Hello,

We build lifting frames for a large care-bed manufacturer and need a 24 V electric linear actuator, a motor-driven push rod, to raise the backrest or the bed frame. We expect to take 100,000 a year. Our customer reopens prices every year, so we are aiming for 42 euros delivered, with room to come down later.

It must push 6000 N and pull 4000 N over a 350 mm stroke, and finish a full stroke under full push within two minutes. Duty is two minutes in any twenty, indoors at room temperature. We want 10,000 full cycles at rated load.

Retracted and without our front eye, it has to fit a space 600 mm long, 190 mm wide and 90 mm high. Fitters hold it overhead, so please stay under 3.2 kg.

At the rear it takes our 6 mm lug on a 10 mm pin. Our front eye bolts to a flat face with one M8 and is clocked by a 2.5 mm pin, 7 mm from the axis and standing out 3.5 mm. Our control box supplies 24 V at up to 5.2 A (125 W), reverses the polarity and cuts out at 5.6 A. It has a four-pin DIN socket to IEC 60130-9 and no input for end positions, so the actuator must stop itself at both ends.

People lie on these beds. The actuator must hold its full load without power, and a raised backrest must not fall when the drive wears out. Beds are wiped down and splashed (IPX4), and cables get pulled when beds are moved: 100 N must not reach the connections.

We understand that you machine, mould, press and assemble in house, and buy from foundries, forges, extruders, sintering and rubber firms, spring makers, motor makers and electronics suppliers.

Regards,
Purchasing, lifting frames

## Design

**What the bed asks of the drive**

The hard case is 6000 N of push with the rod fully out: a person on a raised backrest. 350 mm in two minutes needs 2.9 mm/s under that load. The box gives 125 W, but the rod delivers only about 20 W, so there is power to spend on friction. Friction also helps to hold the load. I calculate with 0.08 for greased steel on acetal, and with 0.06 as the least, because that is where a load could run back.

**Which way the motor lies**

A motor in line with the screw would add its 94 mm to a 544 mm unit: 638 mm against 600. Standing upright it would reach 34 + 94 = 128 mm above the screw, against 90 for the whole unit. So it lies across the screw in a side pod. The housing is then 167 mm wide and 80 mm high.

A worm turns that corner and gives 32:1 in one stage.

**Screw, worm and motor**

The screw is Tr14x3. Lifting 6000 N takes 6000 × 6.25 mm × tan(4.37° + 4.74°) = 6.0 N m. The brake drags 0.63 N m, so the wheel needs 6.6 N m. With a worm efficiency of 0.66 and 0.92 for bearings, the motor needs 6.64 / (32 × 0.66 × 0.92) = 0.34 N m. The bought 82 W motor is rated 0.40 N m at 5.2 A, which gives about 7100 N. At 0.34 N m it turns at about 2070 rpm: 2070 / 32 × 3 / 60 = 3.2 mm/s.

The wheel is acetal on a hardened steel worm. Its teeth are 2.34 mm thick at the pitch line and the steel thread 1.54, since steel can spare the width. The acetal drive nut has 36 mm of thread: 6000 N / (12 turns × π × 12.5 × 1.5 mm) = 8.5 MPa.

**Holding a person without power**

At friction 0.06 neither screw nor worm locks. The load runs back with 6000 × 6.25 mm × tan(4.369° − 3.555°) = 0.53 N m. A magnetic brake would add a coil and draw current whenever the bed moves. A wrap spring on the wheel's 30 mm drum needs neither.

It is two turns of 4 × 1.5 mm flat wire, coiled 2 mm smaller than the drum, which gives a bending moment of 1.00 N m. It holds 1.00 × (e^(4π × 0.06) − 1) = 1.13 N m. Extending loosens it; a push that runs back tightens it. A Tr14x4 screw would run back with 1.6 N m, more than this spring holds, and that settles the 3 mm lead.

Lowering slips the spring at 1.73 N m: 1.73 × 2π × 117 turns = 1270 J a stroke. A copper collar leads this heat to the motor's aluminium front member.

**If the nut wears out**

A steel safety nut sits in the rear of the drive nut, its loaded flanks 0.45 mm clear. If the acetal thread fails under push, the steel catches the load. It then slips in its seat when the screw tries to lift, so the bed can only be lowered. If the wheel's teeth strip, the drum and its brake are still on the screw.

**Carrying 6000 N through plastic**

The thrust must pass from the screw's bearing to the rear clevis, around the gear. A cast aluminium housing needs machined seats. A steel bridge inside plain covers adds pieces and handling. In the model as drawn, the price aim decided for two PA6-GF30 shells that carry the thrust themselves; the check below brings the bridge back.

Four beams in the upper shell and five in the lower run from the clevis pocket to the bearing seat. Ribs are 2.2 to 3.2 mm thick at their tips and walls 3 to 4.4. One four-point bearing, QJ202, takes push and pull in 11 mm of length. The die-cast zinc clevis has a flange trapped between the shells.

**Rod and tube**

The rod is 22 × 1.5 mm stainless tube, so the screw can run inside it. With its section taken over the whole 878 mm from rear pin to rod face, Euler gives π² × 193,000 × 5100 / 878² = 12.6 kN, about twice the load, not counting play in the guides. The screw inside is the weaker column: on its 10.5 mm core, pinned at both ends over 373 mm, it carries π² × 206,000 × 597 / 373² = 8.7 kN, about 1.45 times the load.

The outer tube is an aluminium extrusion whose six inner ribs keep the nut from turning. In steel it would add about 0.41 kg, more than the 0.3 kg in hand.

**Stopping at both ends without a signal**

Stalling into the overcurrent cut-out at every stroke would load the drive with 7700 N, and up to 9900 N at the least friction. A switch at the far end would need wires along the tube. Instead the whole outer tube floats between two springs, preloaded to about 210 N so that seal friction does not move it. At each end the nut shifts the tube, and a cam on its rear opens one of two switches on one small board. An open switch alone would also block the way back, so a diode across each, on the same board, lets the rod back away. The diodes are rated 8 A, against the 5.6 A at which the box cuts out.

The nut runs 347 mm free; the switches open 1.5 mm later going in and 1.75 going out, so the stroke is 350.25 mm. If a switch fails, the motor stalls against steel washers on the screw.

**Keeping water out**

A rubber cord lies in the lower shell's groove under a tongue of the upper shell. O-rings seal the rod, tube, clevis and shell screws. The cable's grommet is moulded onto its jacket, with a flange inside the wall that takes a pull. The DIN plug is moulded over its insert. A keyed four-pole plug connects cable and motor to the board.

**Making 100,000 a year**

That volume pays for moulds, casting dies and sintering tools. Shells, nut, wheel, cam, bush and cap are moulded, so they have draft. Clevis, front member, wheel insert and tang holder are die-cast; only the bores that need it are reamed. The drum is turned in one chucking with the wheel's bore, because the brake needs a straight cylinder. Motor, bearing, seals, screws and switches are bought.

**Assembly and service**

Bearing, washer and driver go on the screw, whose rear end is riveted. Cam and nuts follow, then a stop washer riveted on the tip. Rod, tube with caged springs, and motor unit complete the drive, which drops into the lower shell. Board, clevis, cable and seals follow, then the upper shell and nine screws from below. The shells can be opened again, but the riveted screw set is replaced whole.

**Check against the brief**

The model that follows still lacks the changes asked for below, and they hold up its release.

- Push 6000 N, pull 4000 N: met at usual friction, at 4.5 and about 4.0 A, but missed with poor grease (0.10): full push then draws about 5.5 A, over the 5.2 and just under the cut-out. With the thicker screw below, the wheel then needs 7.4 N m for the screw and 0.7 for the brake, and a stroke in two minutes takes 8.1 / (32 × 0.60 × 0.92) = 0.46 N m at 1870 rpm, or 90 W. A motor at least 72% efficient, against 66% now, must give this within 5.2 A; motor makers must still confirm one, and 23 mm of width are free for a longer one. A higher worm ratio alone would take about 132 s.
- Stroke: 350.25 mm nominal against 350; the scatter of switches and mouldings must be summed, and the free run lengthened to cover it. Full stroke at full push: met at usual friction, about 108 s of 120; about 118 s with poor grease, at the 5.5 A above.
- Duty: to be tested. The drum should reach about 77 °C, and nearly 100 °C with poor grease, about acetal's lasting limit, so the collar must lead away more.
- Size: met as drawn, 544 × 167 × 80 mm with the clocking pin, in 600 × 190 × 90. Mass: met as drawn, 2.9 kg with the cable, against 3.2. Screw, rod and tube, each 2 mm thicker, take about 0.18 of the 0.3 kg in hand; whether the steel bridge and the new motor fit into the other 0.12 must be checked.
- Holding without power: met by calculation, 2.1 times in push and 1.5 times in pull at the least friction. In pull the spring holds 1.00 × (1 − e^(−4π × 0.06)) = 0.53 N m against 0.36.
- Worn drive: to be tested. By design a worn nut or a stripped wheel still holds a raised backrest. The safety nut does not back up a pull. Whether a person can hang on a pull must be asked of the buyer; if so, it needs a catch that way too. At the least friction the drum no longer holds 4000 N of pull with about 0.7 mm worn off its diameter, nor 6000 N of push with about 1 mm, so its wear over 10,000 strokes must be worked out.
- Self-stopping: met, the cam presses the plungers in by up to 2 mm and the switches open at 0.9. Lug and eye: met, with a 6.4 mm slot, a 10.2 mm hole, an M8 thread and the clocking pin as asked. Socket: the plug has the four pins, 6 A a pole against 5.6; which pins the box feeds is still to be asked.
- 10,000 cycles: missed as drawn, and to be tested once the thrust has its bridge. The shells' seat corners are estimated at 57 MPa, against about 60 that the damp material stands for that life. This slim margin is the price of structural shells. A person needs more: a steel bridge from clevis to bearing must take the thrust, up to the jam force below, at a cost in pieces and mass. Its way past the wheel and the axle's fork must still be laid out. The nut's wear and the bending life of the wheel's teeth aren't shown yet and need working out.
- Jammed bed: missed. At friction 0.06 a blocked rod can see about 9900 N before the cut-out, above the screw's 8.7 kN. So that it cannot buckle under a person, the screw needs a 12.5 mm core at the same lead; nut, rod, tube and motor load grow with it. The cam round the tube then reaches 1 mm further out, and the switch board has less than that left behind it, so the housing's neck must be laid out anew. It carries π² × 206,000 × 1198 / 373² = 17.5 kN, 2.9 times the load. The new motor's 0.50 N m at the cut-out could jam it with (0.50 × 32 × 0.72 × 0.92 − 0.53) N m / (7.25 mm × tan(3.77° + 3.55°)) = 10.8 kN, which leaves 1.6 times.
- IPX4 and the 100 N cable pull: to be tested.
- Price: not costed; quotes must be set against the 42 euros before release. A single thrust bearing and a brake without electrics serve it. The bridge gives up what structural shells would save, and the thicker screw and the better motor add to the cost.

design.py (build123d, millimetres) builds the pieces and their assembly, and ends with product, the parts list, where each made piece names the folder of its shop programs. Its other words: bodies: what moves as one, the first standing still; joins: how the copies of a body hold; joints: a tree, each at 0 in the pose drawn; after: joints that move first; flexible: thin and springy; stops: copies that meet at the end of a range; couples: gears, screws, belts and cables; followers: pushed along until they touch; springs: their two ends; cables: drawn only; order: each copy with the way it comes from, and how far; show: about six seconds of the product at work; stands: false if it is held, hung or bolted down; mounted: what a wall, door or bench holds; set: formed after fitting; window: a spring in windows of both bodies; tube: a soft hose that may be pinched shut; part_of: the larger machine; yearly: how many are made in a year; spec: the ratings, loads, sizes and flows of such a product; lead: screwed in along its way; drives: what moves each axis; tools: tool points with their payload. Part 1 of 3:

FILE: design.py
"""24 V care-bed linear actuator: 6000 N push, 4000 N pull, 350 mm stroke."""

import math
from functools import cache

from build123d import *


# x runs along the screw from the housing's rear face; heights count from the screw's axis, where the shells part.
AXIS_Z = 25
STROKE = 350
PUSH, PULL = 6000, 4000
# Worm, screw, nuts, the tube's ribs and the brake's drum run in synthetic PTFE grease, NLGI 2: friction 0.08 in all alike, 0.06 at the least
NUT_PUSH, PEAK_PUSH = 7100, 7700  # at the nut: from the motor's rated 5.2 A, and at the 5.6 A where the control box cuts out

# Housing, outside
HOUSING_L, NOSE_Y, BACK_Y = 243, 27.5, 31
POD_W, POD_END_Y, POD_H = 84, -136, 55
NECK_H, NECK_ROOT_X, NECK_ROOT_Y, NECK_CHAMFER = 25, 95, -37, 11
HUMP_TAPER_Y, HUMP_BACK_W = -22, 44
CREASE_Y, ROOF_SLOPE = -45, 2
WALL_DRAFT, EDGE_R = 4, 2.5
COLLAR_D, COLLAR_L = 43, 10
SLOT_X, SLOT_Y, SLOT_H = 117, -25.5, 21  # the control box hangs in this slot
LIP_END_X, LIP_Z, LIP_T = 163, 12, 2.4
PITS, PIT_D = [(237, -19.5), (85, -28)], 2.4
PIT_DEPTH = 1.2  # blind, so that no water gets in
CATCH_Y, CATCH_W, CATCH_H, CATCH_OUT = -70, 3, 32, 1  # the rib on the pod that the control box rests against
CABLE_Y, CABLE_D = -115, 5.5

# Rear clevis, for a 10 mm pin and a 6 mm lug
CLEVIS_D, CLEVIS_OUT, CLEVIS_SLOT, CLEVIS_SLOT_L, PIN_HOLE_D, PIN_X = 26, 34, 6.4, 29, 10.2, -22.5
FLANGE_X, FLANGE_T, FLANGE_AF, FLANGE_D, CLEVIS_CORE_D = 5.5, 5, 30, 33.5, 17
CLEVIS_SEAL, CLEVIS_SEAT_D, FLANGE_PLAY, PRONG_CORE = (23.5, 1.5), 26.2, 0.2, (9, 4.2)
FLANGE_R = 1.2  # on the flange's edges and in the corners of its pocket

# Housing, inside
WALL, RIM, INSIDE_R = 3, 4.4, 1.5  # the lower shell's rim is thicker, for its groove
RIB, THRUST_RIB, RIB_DRAFT = 2.2, 3.2, 0.5
ROOT_R = 0.8  # ribs and bosses are rounded at their roots with a quarter of the wall
# Three narrow clefts, where the hump's slanted walls run out against a rib, stay sharp; each as x from, to and y from, to
CLEFTS = [(8, 11, -16, -8), (64, 65, 15, 17), (68, 70, -7, 7)]
JOINT_INSET, GROOVE_W, GROOVE_H, TONGUE_W, TONGUE_H, CORD = 2.2, 1.8, 3, 1, 1.75, 1.6
MOUTH_W, MOUTH_H, MOUTH_REACH = 2.2, 2, 7  # at the nose and the pod's end, where shrinkage scatters most, the groove's mouth is wider
SHELL_SCREW_D, SHELL_SCREW_L, HEAD_SEAT = 3.5, 19, 5
SCREW_SEAL, SCREW_GLAND_D, SCREW_GLAND_H = (4, 1), 5.9, 0.8  # the screws stand inside the cord's line, so each tower holds a ring
BOSS_D, PILOT_D, PILOT_DEPTH, TOWER_D, WELL_D, SCREW_HOLE_D = 7.6, 3, 19.5, 11, 7.4, 3.9
THRUST_X = FLANGE_X + FLANGE_T + THRUST_RIB / 2 + FLANGE_PLAY
TALL_TOWER, REAR_TOWER = 30, (THRUST_X, -25.5)  # under the pod's roof the towers reach up to short bosses
NOSE_SCREW_X, MID_SCREW_X, NECK_SCREW_Y, BACK_SCREW_Y, POD_SCREW_Y, POD_SCREW_INSET = 228, 122.5, 19.5, 23, -123, 13.5
SEAT_SCREW = (68, 22)  # this screw holds the shells shut at the bearing
SHELL_SCREWS = [  # x, y and the height at which tower and boss meet
    *[(x, y, 0) for x in (NOSE_SCREW_X, MID_SCREW_X) for y in (-NECK_SCREW_Y, NECK_SCREW_Y)],
    (THRUST_X, BACK_SCREW_Y, 0), (*REAR_TOWER, TALL_TOWER),
    *[(x, POD_SCREW_Y, TALL_TOWER) for x in (POD_SCREW_INSET, POD_W - POD_SCREW_INSET)],
    (*SEAT_SCREW, 0)]
GUSSET_PITCH, REAR_BOX_X, SEAT_BOX_X, SADDLE_X = 7.5, 31, (55, 99), 212
SEAT_GUSSET_PITCH, SEAT_R = 6.4, 0.5  # gussets tie the bearing's two shoulders, and meet them with a radius inside the ring's corner
HUMP_GUSSETS = [-8.9, -2.5]  # the two that reach up into the hump stand aside, so as to make no lump with its slanted wall
WHEEL_ROOM, SHOULDER_CHAMFER = 2, 1.6  # room for the teeth and the brake's drum while the worm pushes the wheel forward
CRADLE_W, CRADLE_H, CRADLE_INSET, RING_CRADLE_W, FLOOR_RIB_Z = 52, 8, 10, (40, 48), -10

# Beams lead the thrust past the gear; the corners of their notches are each an x and a depth from the parting
BEAM_Z, OUTER_BEAM_Y, OUTER_BEAM_Z, NOTCH_R, BRAKE_ROOM_D, BEAM_CHEEK_T = 9.5, -25, 2, 4, 36.2, 2.7
ARCH = [(15, 0), (17.5, BEAM_Z), (26, BEAM_Z), (29, 36.5), (55, 36.5)]  # over the front member's fork and hood
HOOD_ARCH, HOLDER_ARCH = [*ARCH, (56, 0)], [*ARCH, (72, 24), (72, 0)]
WHEEL_NOTCH = [(29, 0), (34, 24), (50, 24), (51, 0)]
INNER_NOTCH = [(0, 0), (0, BEAM_Z), (50, BEAM_Z), (62, 0)]  # under the fork and the wheel's rim
OUTER_NOTCH = [(0, 0), (0, BEAM_Z), (35, BEAM_Z), (43, 0)]  # under the fork

# Worm stage, 32:1; 6000 N asks 6.6 N m of the wheel and 0.34 N m of the motor
MODULE, TEETH, WORM_PITCH_D, PRESSURE_ANGLE, BACKLASH = 1.25, 32, 7.5, 20, 0.1
LEAD_ANGLE = math.degrees(math.asin(MODULE / WORM_PITCH_D))
TOOTH_GAIN = 0.45  # the acetal teeth are thicker, and the steel thread thinner, by this much
WORM_LEAD = math.pi * MODULE / math.cos(math.radians(LEAD_ANGLE))
WHEEL_PITCH_D = TEETH * WORM_LEAD / math.pi
MOTOR_X, MOTOR_Z = POD_W / 2, (WHEEL_PITCH_D + WORM_PITCH_D) / 2
WORM_D, WORM_ROOT_D = WORM_PITCH_D + 2 * MODULE, WORM_PITCH_D - 2.5 * MODULE
WORM_L, WORM_RELIEF, WORM_TIP_D, WORM_TIP_L, SHAFT_TAIL = 24, 6, 4, 12, 91
WORM_ROOT_R, WORM_NECK_R = 0.4, 1.5  # the hardened shaft bends as it turns, so its thread's root and its relief are rounded
WHEEL_W, WHEEL_RIM_D, WEB_T, HUB_D, HUB_PROUD = 12, 33.4, 3, 13, 1.6
HUB_NOSE = 1  # the wheel floats between the axle's flange and the screw's rivet head, which take the worm's side force
SPOKES, SPOKE_T = 8, 1.5  # ribs from the hub back the rim under the teeth
DRUM_D, DRUM_L, INSERT_D, RECESS = 30, 16, 28, (2.4, 3)
DRUM_STOCK, DRUM_CHAMFER = 0.5, 0.5  # the drum is moulded over size with draft, and turned straight for the brake spring
SPLINES, SPLINE_D, SPLINE_ROOT_D, SPLINE_W, SPLINE_R, SPLINE_PLAY = 8, 22.6, 18.4, 4, 0.6, 0.12
AXLE_D, AXLE_FLANGE_D, AXLE_FLANGE_T, AXLE_SHANK, AXLE_JOURNAL = 8, 13, 2, 13, 14.5
DRUM_X, HUB_END = MOTOR_X + WHEEL_W / 2, 0.1 - WHEEL_W - HUB_PROUD

# Motor and its front member; lengths count from the motor's face
MOTOR_FACE_Y, MOTOR_D, MOTOR_CAP_D, MOTOR_TAIL_D, MOTOR_BOSS_D = -34, 56, 50, 44, 26
CAN_FROM, CAN_TO, TAIL_TO, MOTOR_L = 12, 66, 82, 94
MOTOR_PILOT_D, MOTOR_PILOT_L, MOTOR_PCD, MOTOR_TAP_L, M4_HOLE_D = 20, 3, 36, 9, 4.4
ARMATURE_D, WINDING_D, COMMUTATOR_D, MOTOR_SPACER_D = 40, 34, 21, 14
STACK_FROM, STACK_TO, WINDING_L, COMMUTATOR_L = 22, 58, 6, 11
TERMINAL_BACK, TERMINAL_R, TERMINAL_PITCH = 74, 28, 8
RING_D, RING_L, RING_LIP = 33, 9.5, 1.5
PLATE_T, PLATE_REACH, HOOD_D, HOOD_TIP_D, HOOD_L, HOOD_T = 5, 19, 25, 17.4, 50, 2.2
BUSH_D, BUSH_L = 8, 8
FORK_X, FORK_W, FORK_H, FORK_T = 18.5, 14.4, 16, 4.2  # the channel that carries the wheel's axle
AXLE_X = MOTOR_X - WHEEL_W / 2 - HUB_PROUD - AXLE_FLANGE_T
WORM_FROM, WORM_TO = -MOTOR_FACE_Y - WORM_L / 2, -MOTOR_FACE_Y + WORM_L / 2
WORM_PHASE = -MOTOR_FACE_Y - WORM_LEAD / 4
WORM_FLANK = math.degrees(math.atan(math.tan(math.radians(PRESSURE_ANGLE)) / math.cos(math.radians(LEAD_ANGLE))))

# Wrap-spring brake of flat wire, drawn as it sits on the drum: at the least friction it holds 1.1 N m against a push that runs back
BRAKE_T, BRAKE_W, BRAKE_TURNS, BRAKE_PITCH, TANG_R, TANG_L = 1.5, 4, 2, 4.4, 4, 4.8
BRAKE_INTERFERENCE = 2  # the spring is coiled this much smaller than the drum
BRAKE_FREE_BORE = DRUM_D - BRAKE_INTERFERENCE
BRAKE_X, BRAKE_R = DRUM_X + 4.3, (DRUM_D + BRAKE_T) / 2
HOLDER_T, HOLDER_W, POST, POST_H, PEG_D, HOLDER_BOSS_D, HOLDER_SCREW_L = 4, 9, (7.4, 6), 5, 4, 8.4, 25
POST_SILL = 2.6  # on the wheel's side the tang's socket is only this high, and the teeth pass over it
HOLDER_X, HOLDER_Y = MOTOR_X + MOTOR_PCD / 2, MOTOR_FACE_Y + PLATE_T
TANG = (BRAKE_X - HOLDER_X, MOTOR_Z - TANG_R)
# The holder's screw clamps the copper collar's tail, which leads heat into the front member
HEAT_T, HEAT_W, HEAT_TAIL_W, HEAT_WRAP, HEAT_LEG, HEAT_PAST_EYE = 0.6, 13, 8.5, 290, 1.5, 3.6
HEAT_R, HEAT_TAIL = BRAKE_R + BRAKE_T / 2, MOTOR_Z + HEAT_PAST_EYE

# Lead screw, Tr14x3 to ISO 2904, and what is stacked on its rear end
SCREW_D, LEAD, FLANK, CREST_GAP = 14, 3, 15, 0.25
SCREW_X, JOURNAL_D, JOURNAL_AF, RIVET_D, RIVET_T = 50, 10, 8, 13, 2
SCREW_COLLAR_L, SCREW_RELIEF_D, SCREW_RELIEF_L = 2, 10.4, 4.5  # a whole collar takes the push
BEARING_X, BEARING_BORE, BEARING_D, BEARING_W, BEARING_SPLIT_D, SHOULDER_D, BEARING_PLAY = 68, 15, 35, 11, 22, 28, 0.15  # QJ202
WASHER_D, WASHER_BORE, WASHER_T, DRIVER_PLAY = 26, JOURNAL_D + 0.05, 3.5, 0.1  # the washer is the inner hard stop too
SLEEVE_D, SLEEVE_L = BEARING_BORE + 0.01, BEARING_W - 0.3  # the washer's sleeve carries the bearing, a k5 seat
DRIVER_X, FLATS_X, SHOULDER_X = SCREW_X + RIVET_T, BEARING_X + 0.5, BEARING_X + BEARING_W + WASHER_T
THREAD_X = SHOULDER_X + SCREW_COLLAR_L + SCREW_RELIEF_L
OVERRUN = 4  # from each end of the nut's free run to its steel stop
TRIP = 1.5  # a switch opens after this much of it, and the barbs' room more going out; then the rod coasts 1 at most
FREE_RUN = STROKE - 2 * TRIP

# Outer tube, which floats between two springs
TUBE_D, TUBE_END_X = 30, 491
TUBE_BORE, KEYS, KEY_W, KEY_D, KEY_PLAY, TUBE_PLAY = 26, 6, 3, 23, 0.35, 0.5
FLOAT = OVERRUN + 0.5  # the tube's own room outward, so that its snaps never carry more than a spring's force
RING_X, RING_T, STOP_RING_D, RING_GROOVE_D, RING_GROOVE_W = 164, 1.5, 34.6, 28.6, 1.6
SPRING_D, SPRING_WIRE, SPRING_L, SPRING_FREE, SPRING_COILS = 38.5, 3.5, 30, 48, 3
RINGS = [RING_X + k * (SPRING_L + RING_T) for k in (-1, 0, 1)]  # three rings cage both springs on the tube at their fitted length
POCKET_PLAY, POCKET_LEAD_IN = 0.1, (1, 5)
POCKET_FROM, POCKET_TO = RINGS[0] + RING_T - POCKET_PLAY, RINGS[2] + POCKET_PLAY
TUBE_SEAL, TUBE_GLAND_D, TUBE_GLAND_L = (29.5, 3), 34.8, 4
CLEVIS_SEAL_X, TUBE_SEAL_X = JOINT_INSET, HOUSING_L - JOINT_INSET  # both rings lie on the cord's line, and the cord butts on them
CAM_D, CAM_L, CAM_FLOOR, CAM_HOLE_D, CAM_TEETH_L = 33.4, 19, 3, 20, 4
CAM_HILL, CAM_CREST, CAM_TOP, CAM_RAMP, CAM_W = 10, 18.8, 1.2, 35, 12  # the crest presses a plunger in by 2
LUG_R, LUG_W, LUG_L = 20.5, 4, 14
BARBS, BARB_ARC, BARB_L, BARB_H, WINDOW, WINDOW_R = (45, 135, 225, 315), 27, 3, 0.55, (4.6, 9), 16.2
BARB_ROOM = 0.25  # past the barbs when the tube is home, so that they always click in
SHUT_OFF = 3  # the lean of faces on which a mould's halves shut
CAM_X = SHOULDER_X + OVERRUN
TUBE_X = CAM_X + CAM_FLOOR
CAP_D, CAP_L, CAP_WALL, CAP_R = 31.4, 9.5, 1.5, 2.5
SPIGOT_D, SPIGOT_L, SPIGOT_CHAMFER, CAP_BEAD_W, CAP_INSIDE_R = 29.2, 4, 0.2, 1.8, 0.7
GUIDE_FLANGE_D, GUIDE_FLANGE_T = SPIGOT_D - 0.8, 4  # the cap's bead passes over the flange
CAM_GROOVE_D, CAP_GROOVE_D = TUBE_D - 2 * BARB_H - 0.1, SPIGOT_D - 0.9
ROD_SEAL, ROD_GLAND_D, ROD_GLAND_L = (22, 2), 25.2, 2.6
GUIDE_SEAL, GUIDE_GLAND_D, GUIDE_GLAND_L = (25.5, 1), 27.5, 1.6  # between the guide bush and the tube
GLAND_MOUTH_D, GLAND_LEAD_IN, GLAND_EDGE_R = 28, 20, 0.5  # the ring's lead-in to ISO 3601-2, wider than the ring on the bush
GATE_FLAT = 0.6  # on the guide bush's flange and on one lobe of the drive nut, so that the gate's vestige touches nothing

# Rod and nuts
ROD_D, ROD_TIP_X, ROD_END_COLLAR = 22, 506, 2
ROD_WALL, ROD_THREAD_D, ROD_THREAD_P, ROD_END_THREAD_L, ROD_END_RELIEF_L = 1.5, 20, 1, 8, 1.5
# The front eye, which this unit is without, lies on the rod end's face with a hole over the pin; its M8 bolt closes the thread
EYE_THREAD_D, EYE_DRILL_D = 8, 6.8
EYE_PIN_D, EYE_PIN_L, EYE_PIN_R, EYE_PIN_OUT = 2.5, 8, 7, 3.5
EYE_PIN_HOLE_D = EYE_PIN_D - 0.02
NUT_D, NUT_THREAD_L, NUT_FLANGE_L, NUT_POCKET_L, NUT_PLAY = 25.7, 36, 8.5, 4.5, 0.16
NUT_RELIEF_D, NUT_RELIEF_L, NUT_CHAMFER = ROD_THREAD_D - 1.4, 2, 1
# The round safety nut catches a push. Loaded, it slips in its seat when the screw lifts, so a failed actuator only runs in
SAFETY_D, SAFETY_L, SAFETY_GRIP, SAFETY_PLAY, SAFETY_WEAR = 19, 9, 0.08, 0.6, 0.45  # SAFETY_WEAR: the play on the flank that a push loads
SAFETY_BEAD_H, SAFETY_BEAD_W = 0.3, 1.5  # a bead in the seat keeps the safety nut with the drive nut when the seat is warm and slack
SAFETY_GROOVE_D, SAFETY_GROOVE_Z = SAFETY_D - 2 * SAFETY_BEAD_H - 0.2, SAFETY_L - NUT_POCKET_L
NUT_X, NUT_L = TUBE_X + CAM_TEETH_L, NUT_POCKET_L + NUT_THREAD_L
SAFETY_X = NUT_X + NUT_POCKET_L - SAFETY_L
ROD_X, ROD_FRONT_X = NUT_X + NUT_FLANGE_L, ROD_TIP_X - ROD_END_COLLAR
ROD_L, ROD_REAR_TAP, ROD_FRONT_TAP = ROD_FRONT_X - ROD_X, NUT_L - NUT_FLANGE_L + 2, ROD_END_THREAD_L + 2
GUIDE_X = ROD_X + FREE_RUN
TUBE_L, GUIDE_SEAT_L = TUBE_END_X - TUBE_X, TUBE_END_X - GUIDE_X + 0.5

# Outer hard stop: a washer riveted on the screw's tip stalls the motor if the switch fails, and steadies the tip in the rod
SCREW_END_X = NUT_X + NUT_L + FREE_RUN + OVERRUN
STOP_WASHER_D, TIP_D, TIP_RIVET_D = 18.4, 8, 12
TIP_ROOM_D = TIP_RIVET_D + 1

# Switch board
BOARD_X, BOARD_L, BOARD_H, BOARD_T, BOARD_Y = 70, 41, 41, 1.6, -30.6
BOARD_POSTS, POST_BACKS, BOARD_NOTCH_W, BOARD_NOTCH_H = (88, 106), (1.6, 4), 2.6, 2
SWITCH_L, SWITCH_W, SWITCH_H, SWITCH_Z, SWITCH_PINS = 19.8, 6.4, 9.5, 3.8, (-8.1, 0.7, 8.1)
SWITCH_EYE_PITCH, SWITCH_EYE_H = 9.5, 2.9
PLUNGER_D, PLUNGER_OFF, PLUNGER_IN, PLUNGER_OUT, PLUNGER_TRAVEL, SWITCH_HOLE_D, SWITCH_STAGGER = 2.4, 3, 2.4, 2.7, 2.6, 1.3, 1.1
SWITCH_X = CAM_X + CAM_HILL
SWITCHES = [(SWITCH_X - BOARD_X + way * SWITCH_STAGGER, way * SWITCH_Z, turn) for way, turn in ((-1, 0), (1, 180))]  # the inner limit, the outer
SOCKET_X, SOCKET_PITCH, SOCKET_HOLE_D, SOCKET_H, HARNESS_H = 75.5, 3.96, 1.7, 3.2, 13.3  # JST VH, four poles
SOCKET_L, SOCKET_W, SOCKET_PIN = 15.8, 8.5, 1.14
SOCKET_PINS = [(k - 1.5) * SOCKET_PITCH for k in range(4)]
DIODE_L, DIODE_W, DIODE_H, DIODE_LEADS_L, DIODE_LEADS_W, DIODE_Z = 7, 5.9, 2.3, 7.9, 3, 11  # one beside each switch

# Cable, grommet and DIN plug; the plug's lengths count back from its body's face
GROMMET_D, GROMMET_FLANGE_D, GROMMET_IN, GROMMET_OUT, GROMMET_SQUEEZE, CORE_D = 9, 12.5, 2.4, 1.2, 0.35, 2
COIL_X, COIL_Y = 182, -110
PLUG_X, PLUG_Y, PLUG_TURN = 368, -173, -8
PLUG_D, PLUG_NOSE_D, PLUG_NOSE_L, PLUG_GRIP_L, PLUG_L, RELIEF_D, RELIEF_END_D = 20.5, 17, 14, 31, 47, 14, 9
PLUG_SEAL_AT, PLUG_SEAL, RELIEF_RIBS = 6, (14.5, 2), 5
DIN_D, DIN_OUT = 13.2, 9
DIN_PINS, DIN_ARC, DIN_PCD, DIN_IN, DIN_CUPS = 4, 216, 7, 28, 8  # the four-pole pattern of IEC 60130-9

UP, DOWN = (Align.CENTER, Align.CENTER, Align.MIN), (Align.CENTER, Align.CENTER, Align.MAX)


def tan(degrees):
    return math.tan(math.radians(degrees))


def polar(radius, degrees):
    return radius * math.cos(math.radians(degrees)), radius * math.sin(math.radians(degrees))


def half_section(*points):
    """Radius and height of a round piece about Z."""
    with BuildSketch(Plane.XZ) as section:
        Polygon(*points, align=None)
    return section.sketch


def sleeve(outer, inner, start, end):
    return half_section((inner / 2, start), (outer / 2, start), (outer / 2, end), (inner / 2, end))


def flared_groove(root, middle, width):
    """A moulded groove round a piece, its flanks leaning out by 8 degrees."""
    deep, flare = 3, 3 * tan(8)
    return half_section((root / 2, middle - width / 2), (root / 2 + deep, middle - width / 2 - flare),
                        (root / 2 + deep, middle + width / 2 + flare), (root / 2, middle + width / 2))


def drafted(outline, start, end, angle):
    """An outline on the XY plane, extruded from the height start to end; it narrows by the angle, or widens if that is negative."""
    with BuildPart() as prism:
        extrude(Pos(0, 0, start) * outline, amount=abs(end - start), dir=(0, 0, end - start))
        walls = [f for f in prism.faces() if abs(f.normal_at().Z) < 0.5]
        draft(walls, Plane((0, 0, start), z_dir=(0, 0, end - start)), angle)
    return prism.part


def gate_flat(diameter):
    """The plane of the flat on a moulded flange that stands on z = 0, with its draft."""
    return Plane((diameter / 2 - GATE_FLAT, 0, 0), z_dir=(1, 0, tan(1)))


def disc(diameter, x=0, y=0):
    with BuildSketch() as outline, Locations((x, y)):
        Circle(diameter / 2)
    return outline.sketch


def oblong(length, width, x=0, y=0, turn=0):
    with BuildSketch() as outline, Locations((x, y)):
        Rectangle(length, width, rotation=turn)
    return outline.sketch


def hexagon(across_flats):
    with BuildSketch() as outline:
        RegularPolygon(across_flats / 2, 6, major_radius=False)
    return outline.sketch


def helical_groove(pitch_r, floor_r, mouth_r, width, flank, lead, corner_r=0):
    """One right-handed turn of a thread's groove, that wide at the pitch radius."""
    half = [(r, width / 2 + way * abs(r - pitch_r) * tan(flank)) for r, way in ((floor_r, -1), (mouth_r, 1))]
    with BuildPart() as groove:
        with BuildLine() as path:
            Helix(lead, lead, pitch_r)
        with BuildSketch(Plane.XZ) as section:
            Polygon(*half, *[(r, -z) for r, z in half[::-1]], align=None)
            if corner_r:
                fillet(section.vertices().group_by(Axis.X)[0], corner_r)
        sweep(path=path.line, is_frenet=True)
    return groove.part


def turns(phase, lead, start, end):
    """Places of the groove's turns that cover start to end, one of them beginning at phase."""
    first = start - (start - phase) % lead - lead
    return [(0, 0, first + k * lead) for k in range(math.ceil((end - first) / lead) + 1)]


def nut_groove(play):
    pitch_r = (SCREW_D - LEAD / 2) / 2
    return helical_groove(pitch_r, SCREW_D / 2 + CREST_GAP, (SCREW_D - LEAD) / 2 - 0.3, LEAD / 2 + play, FLANK, LEAD)


def nut_bore(start, end):
    """Half a section of a nut's bore, countersunk at both ends."""
    r = (SCREW_D - LEAD) / 2
    return half_section((0, start), (r + NUT_CHAMFER, start), (r, start + NUT_CHAMFER), (r, end - NUT_CHAMFER), (r + NUT_CHAMFER, end), (0, end))


def nut_phase(x):
    return THREAD_X + LEAD / 2 - x


SAFETY_PHASE = nut_phase(SAFETY_X) + SAFETY_WEAR - SAFETY_PLAY / 2


# ---------------------------------------------------------------- housing

def back_y(x):
    return BACK_Y + (NOSE_Y - BACK_Y) * x / HOUSING_L


def front_y(x):
    return NECK_ROOT_Y + (-NOSE_Y - NECK_ROOT_Y) * (x - NECK_ROOT_X) / (HOUSING_L - NECK_ROOT_X)


POD = [(0, BACK_Y), (0, POD_END_Y), (POD_W, POD_END_Y), (POD_W, NECK_ROOT_Y - NECK_CHAMFER), (NECK_ROOT_X, NECK_ROOT_Y)]
PLAN = [*POD, (HOUSING_L, -NOSE_Y), (HOUSING_L, NOSE_Y)]
RIM_PLAN = [*POD, (SLOT_X, front_y(SLOT_X)), (SLOT_X, SLOT_Y), (HOUSING_L, SLOT_Y), (HOUSING_L, NOSE_Y)]
ROUND_SEATS = [(0, 0, CLEVIS_SEAT_D), (HOUSING_L, 0, TUBE_GLAND_D), (POD_W, CABLE_Y, GROMMET_D)]
HUMP_REAR, HUMP_FRONT = (POD_W - HUMP_BACK_W) / 2, (POD_W + HUMP_BACK_W) / 2
HUMP_PLAN = [(HUMP_REAR, back_y(HUMP_REAR)), (0, HUMP_TAPER_Y), (0, POD_END_Y), (POD_W, POD_END_Y),
             (POD_W, HUMP_TAPER_Y), (HUMP_FRONT, back_y(HUMP_FRONT))]


def plan(corners, inset=0):
    with BuildSketch() as outline:
        Polygon(*corners, align=None)
        if inset:
            offset(amount=-inset, kind=Kind.INTERSECTION)
    return outline.sketch


def joint_band(width):
    """The line of tongue and groove, that wide."""
    with BuildSketch() as middle:
        add(plan(RIM_PLAN, JOINT_INSET))
        fillet(middle.vertices(), 2)
    with BuildSketch() as band:
        offset(middle.sketch, amount=width / 2)
        offset(middle.sketch, amount=-width / 2, mode=Mode.SUBTRACT)
    return band.sketch


def groove_mouths():
    """The wider stretches of the groove, across the nose and across the pod's end."""
    with BuildSketch() as mouths:
        add(joint_band(MOUTH_W))
        with Locations((-MOUTH_REACH, POD_END_Y + MOUTH_REACH)):
            Rectangle(HOUSING_L, BACK_Y - POD_END_Y, align=Align.MIN, mode=Mode.SUBTRACT)
    return mouths.sketch


def hump(inset, radius):
    with BuildPart() as pod:
        add(drafted(plan(HUMP_PLAN, inset), 0, POD_H - inset, WALL_DRAFT))
        split(bisect_by=Plane((0, CREASE_Y, POD_H - inset), z_dir=(0, tan(ROOF_SLOPE), 1)), keep=Keep.BOTTOM)
        fillet([e for e in pod.edges() if e.center().Z > 1], radius)
    return pod.part


@cache
def skin(side):
    """The solid outside of the upper (1) or lower (-1) shell."""
    with BuildPart() as half:
        add(drafted(plan(PLAN), 0, side * NECK_H, WALL_DRAFT))
        fillet([e for e in half.edges() if side * e.center().Z > 1], EDGE_R)
        if side > 0:
            add(hump(0, EDGE_R))
            add(drafted(oblong(2 * (WALL + CATCH_OUT), CATCH_W, POD_W - WALL, CATCH_Y), 0, CATCH_H, 1))
            add([drafted(disc(PIT_D, *pit), NECK_H, NECK_H - PIT_DEPTH, 2) for pit in PITS], mode=Mode.SUBTRACT)
        with BuildSketch() as collar:
            end = HOUSING_L + COLLAR_L
            Polygon((HOUSING_L - WALL, 0), (end, 0), (end, TUBE_D / 2), (end - 0.4, COLLAR_D / 2), (HOUSING_L - WALL, COLLAR_D / 2), align=None)
            fillet(collar.vertices().group_by(Axis.Y)[-1].sort_by(Axis.X)[-1], 1.5)
        revolve(axis=Axis((0, 0, 0), (side, 0, 0)), revolution_arc=180)
    return half.part


@cache
def room(side):
    """The hollow of a shell, before ribs and bosses."""
    with BuildPart() as hollow:
        add(drafted(plan(RIM_PLAN, WALL if side > 0 else RIM), 0, side * (NECK_H - WALL), WALL_DRAFT if side > 0 else 1))
        fillet([e for e in hollow.edges() if side * e.center().Z > 1], INSIDE_R)
        if side > 0:
            add(hump(WALL, INSIDE_R))
    return hollow.part


def rib(side, start, end, tip=0, thick=RIB):
    """A drafted rib from start to end; it stands on the floor or hangs from the roof, and ends at the height tip."""
    (x0, y0), (x1, y1) = start, end
    outline = oblong(math.dist(start, end), thick, (x0 + x1) / 2, (y0 + y1) / 2, math.degrees(math.atan2(y1 - y0, x1 - x0)))
    return drafted(outline, tip, POD_H if side > 0 else -NECK_H, -RIB_DRAFT)


def beam(side, y, end, tip, thick, notch):
    """A rib from the clevis's pocket along X, with a rounded notch for the motor unit."""
    with BuildPart() as notched:
        add(rib(side, (THRUST_X, y), (end, y), side * tip, thick))
        with BuildSketch(Plane.XZ) as outline:
            Polygon(*[(x, side * z) for x, z in notch], align=None)
            fillet([v for v in outline.vertices() if abs(v.Y) > 1], NOTCH_R)
        extrude(amount=BACK_Y, both=True, mode=Mode.SUBTRACT)
    return notched.part


def ribs(side):
    """Ribs of the upper (1) or lower (-1) shell, as solids."""
    cheek_y = (FLANGE_AF + RIB) / 2 + FLANGE_PLAY
    pocket_y, flat_y, cheek_t = cheek_y + RIB / 2, cheek_y - RIB / 2, RIB if side > 0 else BEAM_CHEEK_T
    rear_x, front_x = BEARING_X - THRUST_RIB / 2, BEARING_X + BEARING_W + THRUST_RIB / 2
    seat_y, far, flush = BEARING_D / 2 + 1.6, BACK_Y, THRUST_RIB + 2 * OUTER_BEAM_Z * tan(RIB_DRAFT)
    middle, lug_z, lug_y = (-GUSSET_PITCH, 0, GUSSET_PITCH), side * (CAM_D / 2 + 0.5), LUG_W / 2 + RIB / 2 + 0.2
    lug_end, (gland_back, gland_wider) = SWITCH_X + LUG_L / 2 + FLOAT + RIB / 2 + 0.04, (0.2, 1) if side > 0 else (0.6, 0.5)
    gland_x, gland_y = TUBE_SEAL_X - TUBE_GLAND_L / 2 - gland_back, TUBE_GLAND_D / 2 + gland_wider
    gussets = [k * SEAT_GUSSET_PITCH for k in range(-2, 3)]
    if side > 0:
        gussets = HUMP_GUSSETS + [y for y in gussets if y > 0]
    table = [
        # the pocket of the clevis's flange, boxed to the back wall
        ((FLANGE_X - 1.5, -pocket_y), (FLANGE_X - 1.5, pocket_y), 0, WALL),
        ((THRUST_X, -pocket_y), (THRUST_X, far), 0, THRUST_RIB),
        *[((RIB, y), (THRUST_X + THRUST_RIB / 2, y), 0, thick) for y, thick in ((-flat_y - cheek_t / 2, cheek_t), (cheek_y, RIB))],
        *[((RIB, y), (THRUST_X, y), 0, THRUST_RIB) for y in middle],
        ((THRUST_X, cheek_y), (REAR_BOX_X + RIB / 2, cheek_y), 0, RIB), ((REAR_BOX_X, cheek_y), (REAR_BOX_X, far), 0, RIB),
        # the bearing's seat, boxed to the back wall
        *[((x, -seat_y - WALL / 2), (x, far), 0, THRUST_RIB) for x in (rear_x, front_x)],
        ((rear_x, -seat_y), (front_x, -seat_y), 0, WALL),
        *[((rear_x, y), (front_x, y), 0, THRUST_RIB) for y in gussets],
        ((SEAT_BOX_X[0] - RIB / 2, seat_y), (SEAT_BOX_X[1] + RIB / 2, seat_y), 0, WALL), *[((x, seat_y), (x, far), 0, RIB) for x in SEAT_BOX_X],
        # the pocket in which the cam's lug slides
        *[((front_x, y), (lug_end, y), lug_z, RIB) for y in (-lug_y, lug_y)],
        ((lug_end, -lug_y - RIB / 2), (lug_end, lug_y + RIB / 2), lug_z, RIB),
        # the tube's saddles and the ends of the springs' pocket
        *[((x, SLOT_Y + 2), (x, far), 0, RIB) for x in (MID_SCREW_X, SADDLE_X)],
        *[((x, SLOT_Y + 2), (x, far), 0, WALL) for x in (POCKET_FROM - WALL / 2, POCKET_TO + WALL / 2)],
        # the inner flank of the tube's gland
        ((gland_x, -gland_y), (gland_x, gland_y), 0, THRUST_RIB),
        # the posts that straddle the board
        *[((x, BOARD_Y - back), (x, BOARD_Y + 5), side * (BOARD_H / 2 - BOARD_NOTCH_H - 3), RIB) for x, back in zip(BOARD_POSTS, POST_BACKS)]]
    cradles = [MOTOR_FACE_Y - back for back in (CAN_FROM - RIB / 2 - 0.3, CAN_FROM + CRADLE_INSET, CAN_TO - CRADLE_INSET, CAN_TO + RIB / 2 + 0.3)]
    ring_y, ring_z = MOTOR_FACE_Y - MOTOR_L + 4, MOTOR_Z + side * 0.3
    across = lambda width, y, tip, thick=RIB: ((MOTOR_X - width / 2, y), (MOTOR_X + width / 2, y), tip, thick)
    if side > 0:
        table += [across(POD_W, y, MOTOR_Z + CRADLE_H) for y in cradles] + [across(RING_CRADLE_W[0], ring_y, ring_z)]
    else:
        table += [across(CRADLE_W, y, CRADLE_H) for y in cradles] + [across(RING_CRADLE_W[1], ring_y, ring_z)]
        # low ribs carry each cradle on to the walls, flush with its flanks
        table += [across(POD_W, y, FLOOR_RIB_Z, RIB + 2 * (CRADLE_H - FLOOR_RIB_Z) * tan(RIB_DRAFT)) for y in cradles]
        table += [across(POD_W, ring_y, FLOOR_RIB_Z)]
        table += [((RIB, REAR_TOWER[1]), REAR_TOWER, 0, RIB), (REAR_TOWER, (THRUST_X, -pocket_y), 0, THRUST_RIB)]
    with BuildPart() as beams:  # from the clevis's pocket to the bearing's seat
        add([beam(side, y, rear_x, BEAM_Z, RIB, HOOD_ARCH if side > 0 else WHEEL_NOTCH) for y in middle])
        with Locations(Plane.YZ.offset(DRUM_X)):
            Cylinder(BRAKE_ROOM_D / 2, BEARING_X - DRUM_X, align=UP, mode=Mode.SUBTRACT)
        if side > 0:
            add(beam(side, -flat_y - THRUST_RIB / 2, rear_x, 0, THRUST_RIB, HOLDER_ARCH))
        else:
            add(beam(side, -seat_y, rear_x, 0, WALL, INNER_NOTCH))
            add(beam(side, OUTER_BEAM_Y, front_x + flush / 2, OUTER_BEAM_Z, THRUST_RIB, OUTER_NOTCH))
            add([rib(side, (x, OUTER_BEAM_Y), (x, -seat_y), -OUTER_BEAM_Z, flush) for x in (rear_x, front_x)])
    return [rib(side, *row) for row in table] + beams.solids()


def drive_seats():
    """What the drive takes out of the ribs and end walls, as half a section about X."""
    steps = [  # from, to, radius
        (-1, FLANGE_X + 1, CLEVIS_SEAT_D / 2),
        (DRUM_X - WHEEL_W - 1, DRUM_X + WHEEL_ROOM, WHEEL_PITCH_D / 2 + MODULE + 1),
        (BEARING_X - 6, BEARING_X + BEARING_W + 5, SHOULDER_D / 2),
        (BEARING_X, BEARING_X + BEARING_W + BEARING_PLAY, BEARING_D / 2),
        (MID_SCREW_X - 8, HOUSING_L + COLLAR_L + 1, (TUBE_D + TUBE_PLAY) / 2),
        (POCKET_FROM - WALL - 1, POCKET_TO + WALL + 1, STOP_RING_D / 2 + 0.4),
        (POCKET_FROM, POCKET_TO, SPRING_D / 2 + 1),
        (TUBE_SEAL_X - TUBE_GLAND_L / 2, TUBE_SEAL_X + TUBE_GLAND_L / 2, TUBE_GLAND_D / 2)]
    with BuildSketch() as section:
        for start, end, radius in steps:
            with Locations((start, 0)):
                Rectangle(end - start, radius, align=Align.MIN)
        back, bore = BEARING_X - THRUST_RIB, SHOULDER_D / 2
        Polygon((back - 0.5, bore), (back + SHOULDER_CHAMFER, bore), (back - 0.5, bore + SHOULDER_CHAMFER + 0.5), align=None)
        fillet([v for v in section.vertices() if math.isclose(v.Y, BEARING_D / 2)], SEAT_R)
    return section.sketch


def pocket_mouth():
    """The lead-in by which the caged springs enter their pocket."""
    wider, deep = POCKET_LEAD_IN
    with BuildSketch(Plane.XZ) as mouth:
        Polygon((POCKET_FROM - wider, 0), (POCKET_FROM, -deep), (POCKET_TO, -deep), (POCKET_TO + wider, 0), (POCKET_TO, deep), (POCKET_FROM, deep),
                align=None)
    return mouth.sketch


def motor_seats():
    """The same for the motor, about Z from its face."""
    can, cap, ring = MOTOR_D / 2 + 0.05, MOTOR_CAP_D / 2 + 0.2, RING_D / 2 - 0.2
    return half_section((0, -4), (cap, -4), (cap, -CAN_FROM + 0.1), (can, -CAN_FROM + 0.1), (can, -CAN_TO - 0.1), (cap, -CAN_TO - 0.1),
                        (cap, -CAN_TO - 6), (ring, -CAN_TO - 6), (ring, -MOTOR_L), (0, -MOTOR_L))


def motor_plane(y=MOTOR_FACE_Y, x=MOTOR_X):
    return Plane((x, y, MOTOR_Z), x_dir=(1, 0, 0), z_dir=(0, 1, 0))


def clevis_flange(play):
    """A disc about Z with a flat for each cheek of its pocket; its flats and faces have the draft of die and mould."""
    with BuildPart() as flange:
        extrude(Pos(0, 0, FLANGE_X) * Rot(0, 0, 90) * disc(FLANGE_D + 2 * play), amount=FLANGE_T + play)
        split(bisect_by=Plane.YZ)
        split(bisect_by=Plane((0, 0, FLANGE_X), z_dir=(-tan(1), 0, 1)))
        split(bisect_by=Plane((0, 0, FLANGE_X + FLANGE_T + play), z_dir=(-tan(RIB_DRAFT), 0, -1)))
        for way in (-1, 1):
            split(bisect_by=Plane((0, way * (FLANGE_AF / 2 + play), 0), z_dir=(-tan(1), -way, 0)))
        fillet([e for e in flange.edges() if e.center().X > 1], FLANGE_R)
        mirror(about=Plane.YZ)
    return flange.part


def box_slot(side):
    """The slot along the neck, behind and between its lips."""
    lip = [(SLOT_X - 1, front_y(SLOT_X - 1) - 1), (LIP_END_X, front_y(LIP_END_X) - 1),
           (LIP_END_X, front_y(LIP_END_X) + LIP_T + 1), (SLOT_X - 1, front_y(SLOT_X - 1) + LIP_T + 1)]
    with BuildPart() as slot:
        add(drafted(plan([(SLOT_X, SLOT_Y), (SLOT_X, NECK_ROOT_Y - 5), (HOUSING_L + 5, NECK_ROOT_Y - 5), (HOUSING_L + 5, SLOT_Y)]), 0,
                    side * SLOT_H, 1))
        add(drafted(plan(lip), side * LIP_Z, side * NECK_H, -2), mode=Mode.SUBTRACT)
    return slot.part


def tube_core():
    """The core of the collar's bore runs on past the collar and ends in a lean, on which the cavity shuts."""
    r = (TUBE_D + TUBE_PLAY) / 2
    with BuildPart() as core:
        with Locations(Plane.YZ.offset(HOUSING_L)):
            Cylinder(r, 2 * COLLAR_L, align=UP)
        for way in (-1, 1):
            split(bisect_by=Plane((HOUSING_L + COLLAR_L + 0.5, 0, way * r), z_dir=(1, 0, way * tan(SHUT_OFF))), keep=Keep.BOTTOM)
    return core.part


def screw_wells():
    """The wells that take the shell screws from below."""
    return [drafted(disc(WELL_D, x, y), z - HEAD_SEAT, -NECK_H, -RIB_DRAFT) for x, y, z in SHELL_SCREWS]


def inside_corners(part):
    """The sharp edges at which two faces form a hollow corner."""
    normals, corners = {}, []
    for face in part.faces():
        for edge in face.edges():
            normal = face.normal_at(edge @ 0.5)
            if edge in normals and normals[edge].cross(normal).dot(edge % 0.5) > 0.3:
                corners.append(edge)
            normals[edge] = normal
    return corners


def rib_roots(part, side, hollow):
    """Where ribs and tall bosses meet the floor, the walls and each other."""
    in_cleft = lambda p: side > 0 and any(x0 < p.X < x1 and y0 < p.Y < y1 for x0, x1, y0, y1 in CLEFTS)
    return [e for e in inside_corners(part) if hollow.is_inside(e @ 0.5, 0.01) and not in_cleft(e @ 0.5)]


def wall_boss(side):
    """A screw's boss that stands against a wall, from the parting to its rounded foot."""
    r, floor = (BOSS_D if side > 0 else TOWER_D) / 2, NECK_H - WALL
    foot = r + floor * tan(RIB_DRAFT)
    with BuildPart() as boss:
        with BuildSketch(Plane.XZ) as section:
            Polygon((0, 0), (r, 0), (foot, side * floor), (foot + 1, side * floor), (foot + 1, side * (floor + 1)), (0, side * (floor + 1)), align=None)
            fillet(section.vertices().sort_by_distance((foot, side * floor))[0], ROOT_R)
        revolve(axis=Axis.Z)
    return boss.part


def shell(side):
    hollow = room(1) if side > 0 else room(-1) + room(1)
    with BuildPart() as inside:
        add(ribs(side))
        add([drafted(disc(BOSS_D if side > 0 else TOWER_D, x, y), z, POD_H if side > 0 else -NECK_H, -RIB_DRAFT) for x, y, z in SHELL_SCREWS if z])
        add(hollow, mode=Mode.INTERSECT)
    with BuildPart() as bosses:
        with Locations(*[(x, y) for x, y, z in SHELL_SCREWS if not z]):
            add(wall_boss(side))
        if side > 0:  # ties to the back wall
            add([rib(side, (x, y), (x, BACK_Y), 0, THRUST_RIB) for x, y, _ in SHELL_SCREWS if y == NECK_SCREW_Y or (x, y) == SEAT_SCREW])
        add(drafted(plan(PLAN, 1), 0, side * (NECK_H - 1), WALL_DRAFT), mode=Mode.INTERSECT)
    with BuildPart() as half:
        add(skin(side))
        add(room(side), mode=Mode.SUBTRACT)
        add(inside.part)
        fillet(rib_roots(half.part, side, hollow), ROOT_R)
        add(bosses.part)
        add(box_slot(side), mode=Mode.SUBTRACT)
        if side > 0:
            extrude(joint_band(TONGUE_W), amount=-TONGUE_H)
        else:
            extrude(joint_band(GROOVE_W), amount=-GROOVE_H, mode=Mode.SUBTRACT)
            extrude(groove_mouths(), amount=-MOUTH_H, mode=Mode.SUBTRACT)
        revolve(drive_seats(), Axis.X, mode=Mode.SUBTRACT)
        extrude(pocket_mouth(), amount=SPRING_D / 2 + 1.2, both=True, mode=Mode.SUBTRACT)
        revolve(motor_plane() * motor_seats(), Axis(motor_plane().origin, (0, 1, 0)), mode=Mode.SUBTRACT)
        add(Rot(0, 90, 0) * clevis_flange(FLANGE_PLAY), mode=Mode.SUBTRACT)
        with BuildSketch(Plane.YZ.offset(POD_W + 1)), Locations((CABLE_Y, 0)):
            Circle(GROMMET_D / 2)
        extrude(amount=-RIM - 2, mode=Mode.SUBTRACT)
        with Locations(*[(x, BOARD_Y + BOARD_T / 2, 0) for x in BOARD_POSTS]):
            Box(BOARD_NOTCH_W + 1, BOARD_T + 0.2, BOARD_H - 2 * BOARD_NOTCH_H + 0.1, mode=Mode.SUBTRACT)
        if side > 0:  # the tongue ends flush with the three round seats
            for x, y, diameter in ROUND_SEATS:
                with Locations((x, y, -GROOVE_H)):
                    Box(2 * RIM, diameter + 0.04, GROOVE_H, align=UP, mode=Mode.SUBTRACT)
    return half.part

@cache
def make_lower_shell():
    with BuildPart() as lower:
        add(shell(-1))
        add(screw_wells(), mode=Mode.SUBTRACT)
        add([drafted(disc(SCREW_HOLE_D, x, y), z - HEAD_SEAT, z, -1) for x, y, z in SHELL_SCREWS], mode=Mode.SUBTRACT)
        with Locations(*SHELL_SCREWS):
            Cylinder(SCREW_GLAND_D / 2, SCREW_GLAND_H, align=DOWN, mode=Mode.SUBTRACT)
    return lower.part


@cache
def make_upper_shell():
    with BuildPart() as upper:
        add(shell(1))
        add([drafted(disc(PILOT_D, x, y), z, z + PILOT_DEPTH, RIB_DRAFT) for x, y, z in SHELL_SCREWS], mode=Mode.SUBTRACT)
    return upper.part


@cache
def seal_runs():
    """The square cord in the rim's groove: round the pod, along the back, and along the neck's slot."""
    with BuildPart() as cord:
        extrude(Pos(0, 0, -GROOVE_H) * joint_band(CORD), amount=CORD)
        for x, y, diameter in ROUND_SEATS:
            with Locations(Pos(x, y) * Rot(0, 90, 0)):
                Cylinder(diameter / 2, 2 * RIM, mode=Mode.SUBTRACT)
    pod, neck, back = sorted(cord.solids(), key=lambda run: run.center().Y)
    return pod, back, neck


def make_pod_seal():
    return seal_runs()[0]


def make_back_seal():
    return seal_runs()[1]


def make_neck_seal():
    return seal_runs()[2]


def clevis_cores():
    """The cores that hollow the clevis from its flange, one pin reaching into each prong."""
    end, prong = FLANGE_X + FLANGE_T, (CLEVIS_D + CLEVIS_SLOT) / 4 - 0.4
    with BuildSketch() as pins, Locations((0, -prong), (0, prong)):
        SlotOverall(*PRONG_CORE)
    return [drafted(disc(CLEVIS_CORE_D), end, -1, 2), *[drafted(pin, end, PIN_X + PIN_HOLE_D / 2 + 4, 1.5) for pin in pins.faces()]]


def pin_cores():
    """The pin hole as cast, by a tapered core from each side."""
    return [Pos(0, 0, PIN_X) * Rot(way * 90, 0, 0) * drafted(disc(PIN_HOLE_D - 1.4), 0, CLEVIS_D, -1.5) for way in (-1, 1)]


def make_rear_clevis(as_cast=False):
    r, groove_r, half = CLEVIS_D / 2, CLEVIS_SEAL[0] / 2 + 0.1, CLEVIS_SEAL[1] * 0.62
    with BuildPart() as clevis:
        revolve(half_section((0, -CLEVIS_OUT), (r - 1.5, -CLEVIS_OUT + 0.3), (r, -CLEVIS_OUT + 1.8), (r, FLANGE_X + 1), (0, FLANGE_X + 1)), Axis.Z)
        revolve(flared_groove(2 * groove_r, CLEVIS_SEAL_X, 2 * half), Axis.Z, mode=Mode.SUBTRACT)
        add(clevis_flange(0))
        with BuildSketch(mode=Mode.PRIVATE) as slot, Locations((CLEVIS_OUT, 0)):
            RectangleRounded(2 * CLEVIS_SLOT_L, CLEVIS_SLOT, 1.5)
        add([Rot(0, 90, 0) * drafted(slot.sketch, 0, way * (r + 1), -1) for way in (-1, 1)], mode=Mode.SUBTRACT)
        add(clevis_cores(), mode=Mode.SUBTRACT)
        if as_cast:
            add(pin_cores(), mode=Mode.SUBTRACT)
        else:
            with Locations(Plane.XZ), Locations((0, PIN_X)):
                Cylinder(PIN_HOLE_D / 2, 2 * CLEVIS_D, mode=Mode.SUBTRACT)
    return clevis.part


# ---------------------------------------------------------------- motor unit

MOTOR_HOLES = [polar(MOTOR_PCD / 2, angle) for angle in (180, 270, 0)]  # the last one takes the tang holder too


def make_motor():
    can, cap, tail, boss = MOTOR_D / 2, MOTOR_CAP_D / 2, MOTOR_TAIL_D / 2, MOTOR_BOSS_D / 2
    bore, poles, pilot = WORM_D / 2 + 0.02, ARMATURE_D / 2 + 0.5, MOTOR_PILOT_D / 2
    with BuildPart() as motor:
        revolve(half_section((0, -MOTOR_L), (boss - 1.5, -MOTOR_L), (boss, -MOTOR_L + 1.5), (boss, -TAIL_TO), (tail - 3, -TAIL_TO),
                             (tail, -TAIL_TO + 3), (cap, -CAN_TO), (can, -CAN_TO), (can, -CAN_FROM), (cap, -CAN_FROM), (cap, 0),
                             (pilot, 0), (pilot, MOTOR_PILOT_L - 0.5), (pilot - 0.5, MOTOR_PILOT_L), (0, MOTOR_PILOT_L)), Axis.Z)
        revolve(half_section((0, -SHAFT_TAIL - 1), (bore, -SHAFT_TAIL - 1), (bore, -TAIL_TO + 2), (boss, -TAIL_TO + 2), (poles, -CAN_TO),
                             (poles, -CAN_FROM - 1), (bore, -CAN_FROM - 1), (bore, MOTOR_PILOT_L), (0, MOTOR_PILOT_L)), Axis.Z, mode=Mode.SUBTRACT)
        with Locations(*MOTOR_HOLES):
            Cylinder(2, 2 * (MOTOR_TAP_L + 1), mode=Mode.SUBTRACT)
        with Locations(*[(TERMINAL_R, way * TERMINAL_PITCH / 2, -TERMINAL_BACK) for way in (-1, 1)]):
            Box(7, 0.8, 4.8, align=(Align.MAX, Align.CENTER, Align.CENTER))
    return motor.part


def make_armature():
    bore, rear, front = WORM_D - 0.03, -TAIL_TO + 2.1, -CAN_FROM - 1.1
    with BuildPart() as armature:
        revolve(sleeve(MOTOR_SPACER_D, bore, rear, front), Axis.Z)
        revolve(sleeve(WINDING_D, bore, -STACK_TO - WINDING_L, -STACK_FROM + WINDING_L), Axis.Z)
        fillet(armature.edges().filter_by(GeomType.CIRCLE).sort_by(SortBy.RADIUS)[-2:], 3)
        revolve(sleeve(ARMATURE_D, bore, -STACK_TO, -STACK_FROM), Axis.Z)
        revolve(sleeve(COMMUTATOR_D, bore, rear + 2, rear + 2 + COMMUTATOR_L), Axis.Z)
    return armature.part


def make_worm_shaft():
    r, root, tip, end = WORM_D / 2, WORM_ROOT_D / 2 - 0.05, WORM_TIP_D / 2 - 0.015, WORM_TO + WORM_TIP_L
    groove = helical_groove(WORM_PITCH_D / 2, WORM_ROOT_D / 2, r + 0.2, WORM_LEAD / 2 + TOOTH_GAIN, WORM_FLANK, WORM_LEAD, WORM_ROOT_R)
    with BuildPart() as shaft:
        revolve(sleeve(WORM_D, 0, WORM_FROM, WORM_TO), Axis.Z)
        with Locations(*turns(WORM_PHASE, WORM_LEAD, WORM_FROM, WORM_TO)):
            add(groove, mode=Mode.SUBTRACT)
        with BuildSketch(Plane.XZ) as tail:
            Polygon((0, -SHAFT_TAIL), (r - 0.8, -SHAFT_TAIL), (r, -SHAFT_TAIL + 0.8), (r, WORM_FROM - WORM_RELIEF),
                    (root, WORM_FROM - WORM_RELIEF), (root, WORM_FROM), (0, WORM_FROM), align=None)
            fillet(tail.vertices().sort_by_distance((root, WORM_FROM - WORM_RELIEF))[0], WORM_NECK_R)
        revolve(axis=Axis.Z)
        revolve(half_section((0, WORM_TO), (tip, WORM_TO), (tip, end - 0.5), (tip - 0.5, end), (0, end)), Axis.Z)
    return shaft.part


def make_motor_ring():
    with BuildPart() as ring:
        revolve(half_section((8, 0), (RING_D / 2 - 1, 0), (RING_D / 2, 1), (RING_D / 2, RING_L), (MOTOR_BOSS_D / 2 + 0.5, RING_L),
                             (MOTOR_BOSS_D / 2 - 0.15, RING_L - 0.5), (MOTOR_BOSS_D / 2 - 0.15, RING_LIP), (8, RING_LIP)), Axis.Z)
    return ring.part


def hood_core():
    """The room for the motor's pilot and the worm."""
    pilot = MOTOR_PILOT_D / 2 + 0.03
    return half_section((0, 0), (pilot + 0.1, 0), (pilot, PLATE_T), (HOOD_TIP_D / 2 - HOOD_T, HOOD_L), (0, HOOD_L))


def make_front_member(as_cast=False):
    """Z points along the worm, Y down to the wheel's axle."""
    left, tip_r, fork_end = FORK_X - MOTOR_X, HOOD_TIP_D / 2, FORK_H / 2 - MOTOR_FACE_Y
    with BuildPart() as hood:
        revolve(half_section((0, PLATE_T), (HOOD_D / 2, PLATE_T), (tip_r, HOOD_L), (tip_r - 0.6, HOOD_L + BUSH_L), (0, HOOD_L + BUSH_L)), Axis.Z)
        split(bisect_by=Plane((0, 0, HOOD_L), z_dir=(0, 1, tan(1.5))), keep=Keep.BOTTOM)
    with BuildPart() as member:
        with BuildSketch(mode=Mode.PRIVATE) as plate:
            Circle(MOTOR_CAP_D / 2)
            with Locations((left - 1.4, 0)):
                Rectangle(PLATE_REACH - left + 1.4, MOTOR_Z + FORK_H / 2 + 1.4, align=Align.MIN)
            fillet(plate.vertices().group_by(Axis.Y)[-1], 2)
            with Locations((BRAKE_X - MOTOR_X + 10, TANG[1])):  # the holder's peg slides in here
                SlotCenterToCenter(20, PEG_D + 0.2, mode=Mode.SUBTRACT)
            with Locations(*MOTOR_HOLES):
                Circle(M4_HOLE_D / 2, mode=Mode.SUBTRACT)
        add(drafted(plate.sketch, 0, PLATE_T, 2))
        add(hood.part)
        with Locations((0, 0, HOOD_L)):
            Cone(tip_r - HOOD_T, tip_r - HOOD_T - 0.3, BUSH_L, align=UP)
        with BuildSketch(mode=Mode.PRIVATE) as channel, Locations((left + FORK_W / 2, MOTOR_Z)):
            Rectangle(FORK_W, FORK_H)
            with Locations((0, FORK_T - 0.4)):
                Rectangle(FORK_W - 2 * FORK_T, FORK_H, mode=Mode.SUBTRACT)
        add(drafted(channel.sketch, PLATE_T, fork_end, 1))
        revolve(hood_core(), Axis.Z, mode=Mode.SUBTRACT)
        if as_cast:
            add(drafted(disc(BUSH_D - 1.2), HOOD_L, HOOD_L + BUSH_L, -2), mode=Mode.SUBTRACT)
        else:
            revolve(sleeve(BUSH_D, 0, HOOD_L, HOOD_L + BUSH_L), Axis.Z, mode=Mode.SUBTRACT)
            with BuildSketch(Plane.YZ.offset(left)), Locations((MOTOR_Z, -MOTOR_FACE_Y)):
                Circle(AXLE_D / 2)
            extrude(amount=FORK_W, mode=Mode.SUBTRACT)
    return member.part


def make_worm_bush():
    with BuildPart() as bush:
        revolve(sleeve(BUSH_D + 0.03, WORM_TIP_D + 0.01, 0, BUSH_L), Axis.Z)
        chamfer(bush.edges().filter_by(GeomType.CIRCLE), 0.3)
    return bush.part


def axle_section():
    shank, journal, flange, end = AXLE_D / 2 + 0.03, AXLE_D / 2 - 0.05, AXLE_FLANGE_D / 2, AXLE_FLANGE_T + AXLE_JOURNAL
    return [(0, -AXLE_SHANK), (shank - 0.6, -AXLE_SHANK), (shank, -AXLE_SHANK + 1), (shank, 0), (flange - 0.3, 0), (flange, 0.3),
            (flange, AXLE_FLANGE_T - 0.3), (flange - 0.3, AXLE_FLANGE_T), (journal, AXLE_FLANGE_T), (journal, end - 1), (journal - 0.6, end),
            (0, end)]


def make_wheel_axle():
    with BuildPart() as axle:
        revolve(half_section(*axle_section()), Axis.Z)
    return axle.part


def spline(play):
    with BuildSketch() as star:
        with PolarLocations(0, SPLINES // 2, angular_range=180):
            Rectangle(SPLINE_D + 2, SPLINE_W + 2 * play)
        Circle(SPLINE_D / 2 + play, mode=Mode.INTERSECT)
        Circle(SPLINE_ROOT_D / 2 + play)
        fillet([v for v in star.vertices() if abs(v.Y) > 1], SPLINE_R)
    return star.sketch


def insert_outline():
    with BuildSketch() as outline:
        Circle(INSERT_D / 2)
        with PolarLocations(INSERT_D / 2, SPLINES, start_angle=180 / SPLINES):  # recesses key the plastic
            RectangleRounded(*RECESS, SPLINE_R, mode=Mode.SUBTRACT)
    return outline.sketch


def make_wheel_insert():
    with BuildPart() as insert:
        add(drafted(insert_outline(), 0, DRUM_L, 1))
        add(drafted(spline(SPLINE_PLAY), 0, DRUM_L, -1), mode=Mode.SUBTRACT)
    return insert.part


def wheel_teeth(height):
    """The involute teeth at that height; the helix turns them."""
    pitch_r, pressure = WHEEL_PITCH_D / 2, math.radians(WORM_FLANK)
    base_r, root_r, tip_r = pitch_r * math.cos(pressure), pitch_r - 1.25 * MODULE, pitch_r + MODULE
    involute = lambda angle: math.tan(angle) - angle
    thickness = WORM_LEAD / 2 + TOOTH_GAIN - BACKLASH
    half = lambda r: math.degrees(thickness / (2 * pitch_r) + involute(pressure) - involute(math.acos(min(base_r / r, 1))))
    twist = math.degrees((height + WHEEL_W / 2) * tan(LEAD_ANGLE) / pitch_r)
    with BuildSketch(Plane.XY.offset(height)) as teeth:
        with BuildLine():
            for k in range(TEETH):
                at = twist + k * 360 / TEETH
                for way in (-1, 1):
                    ThreePointArc(*[polar(r, at + way * half(r)) for r in (root_r, pitch_r, tip_r)])
                Line(polar(tip_r, at - half(tip_r)), polar(tip_r, at + half(tip_r)))
                Line(polar(root_r, at + half(root_r)), polar(root_r, at + 360 / TEETH - half(root_r)))
        make_face()
    return teeth.sketch
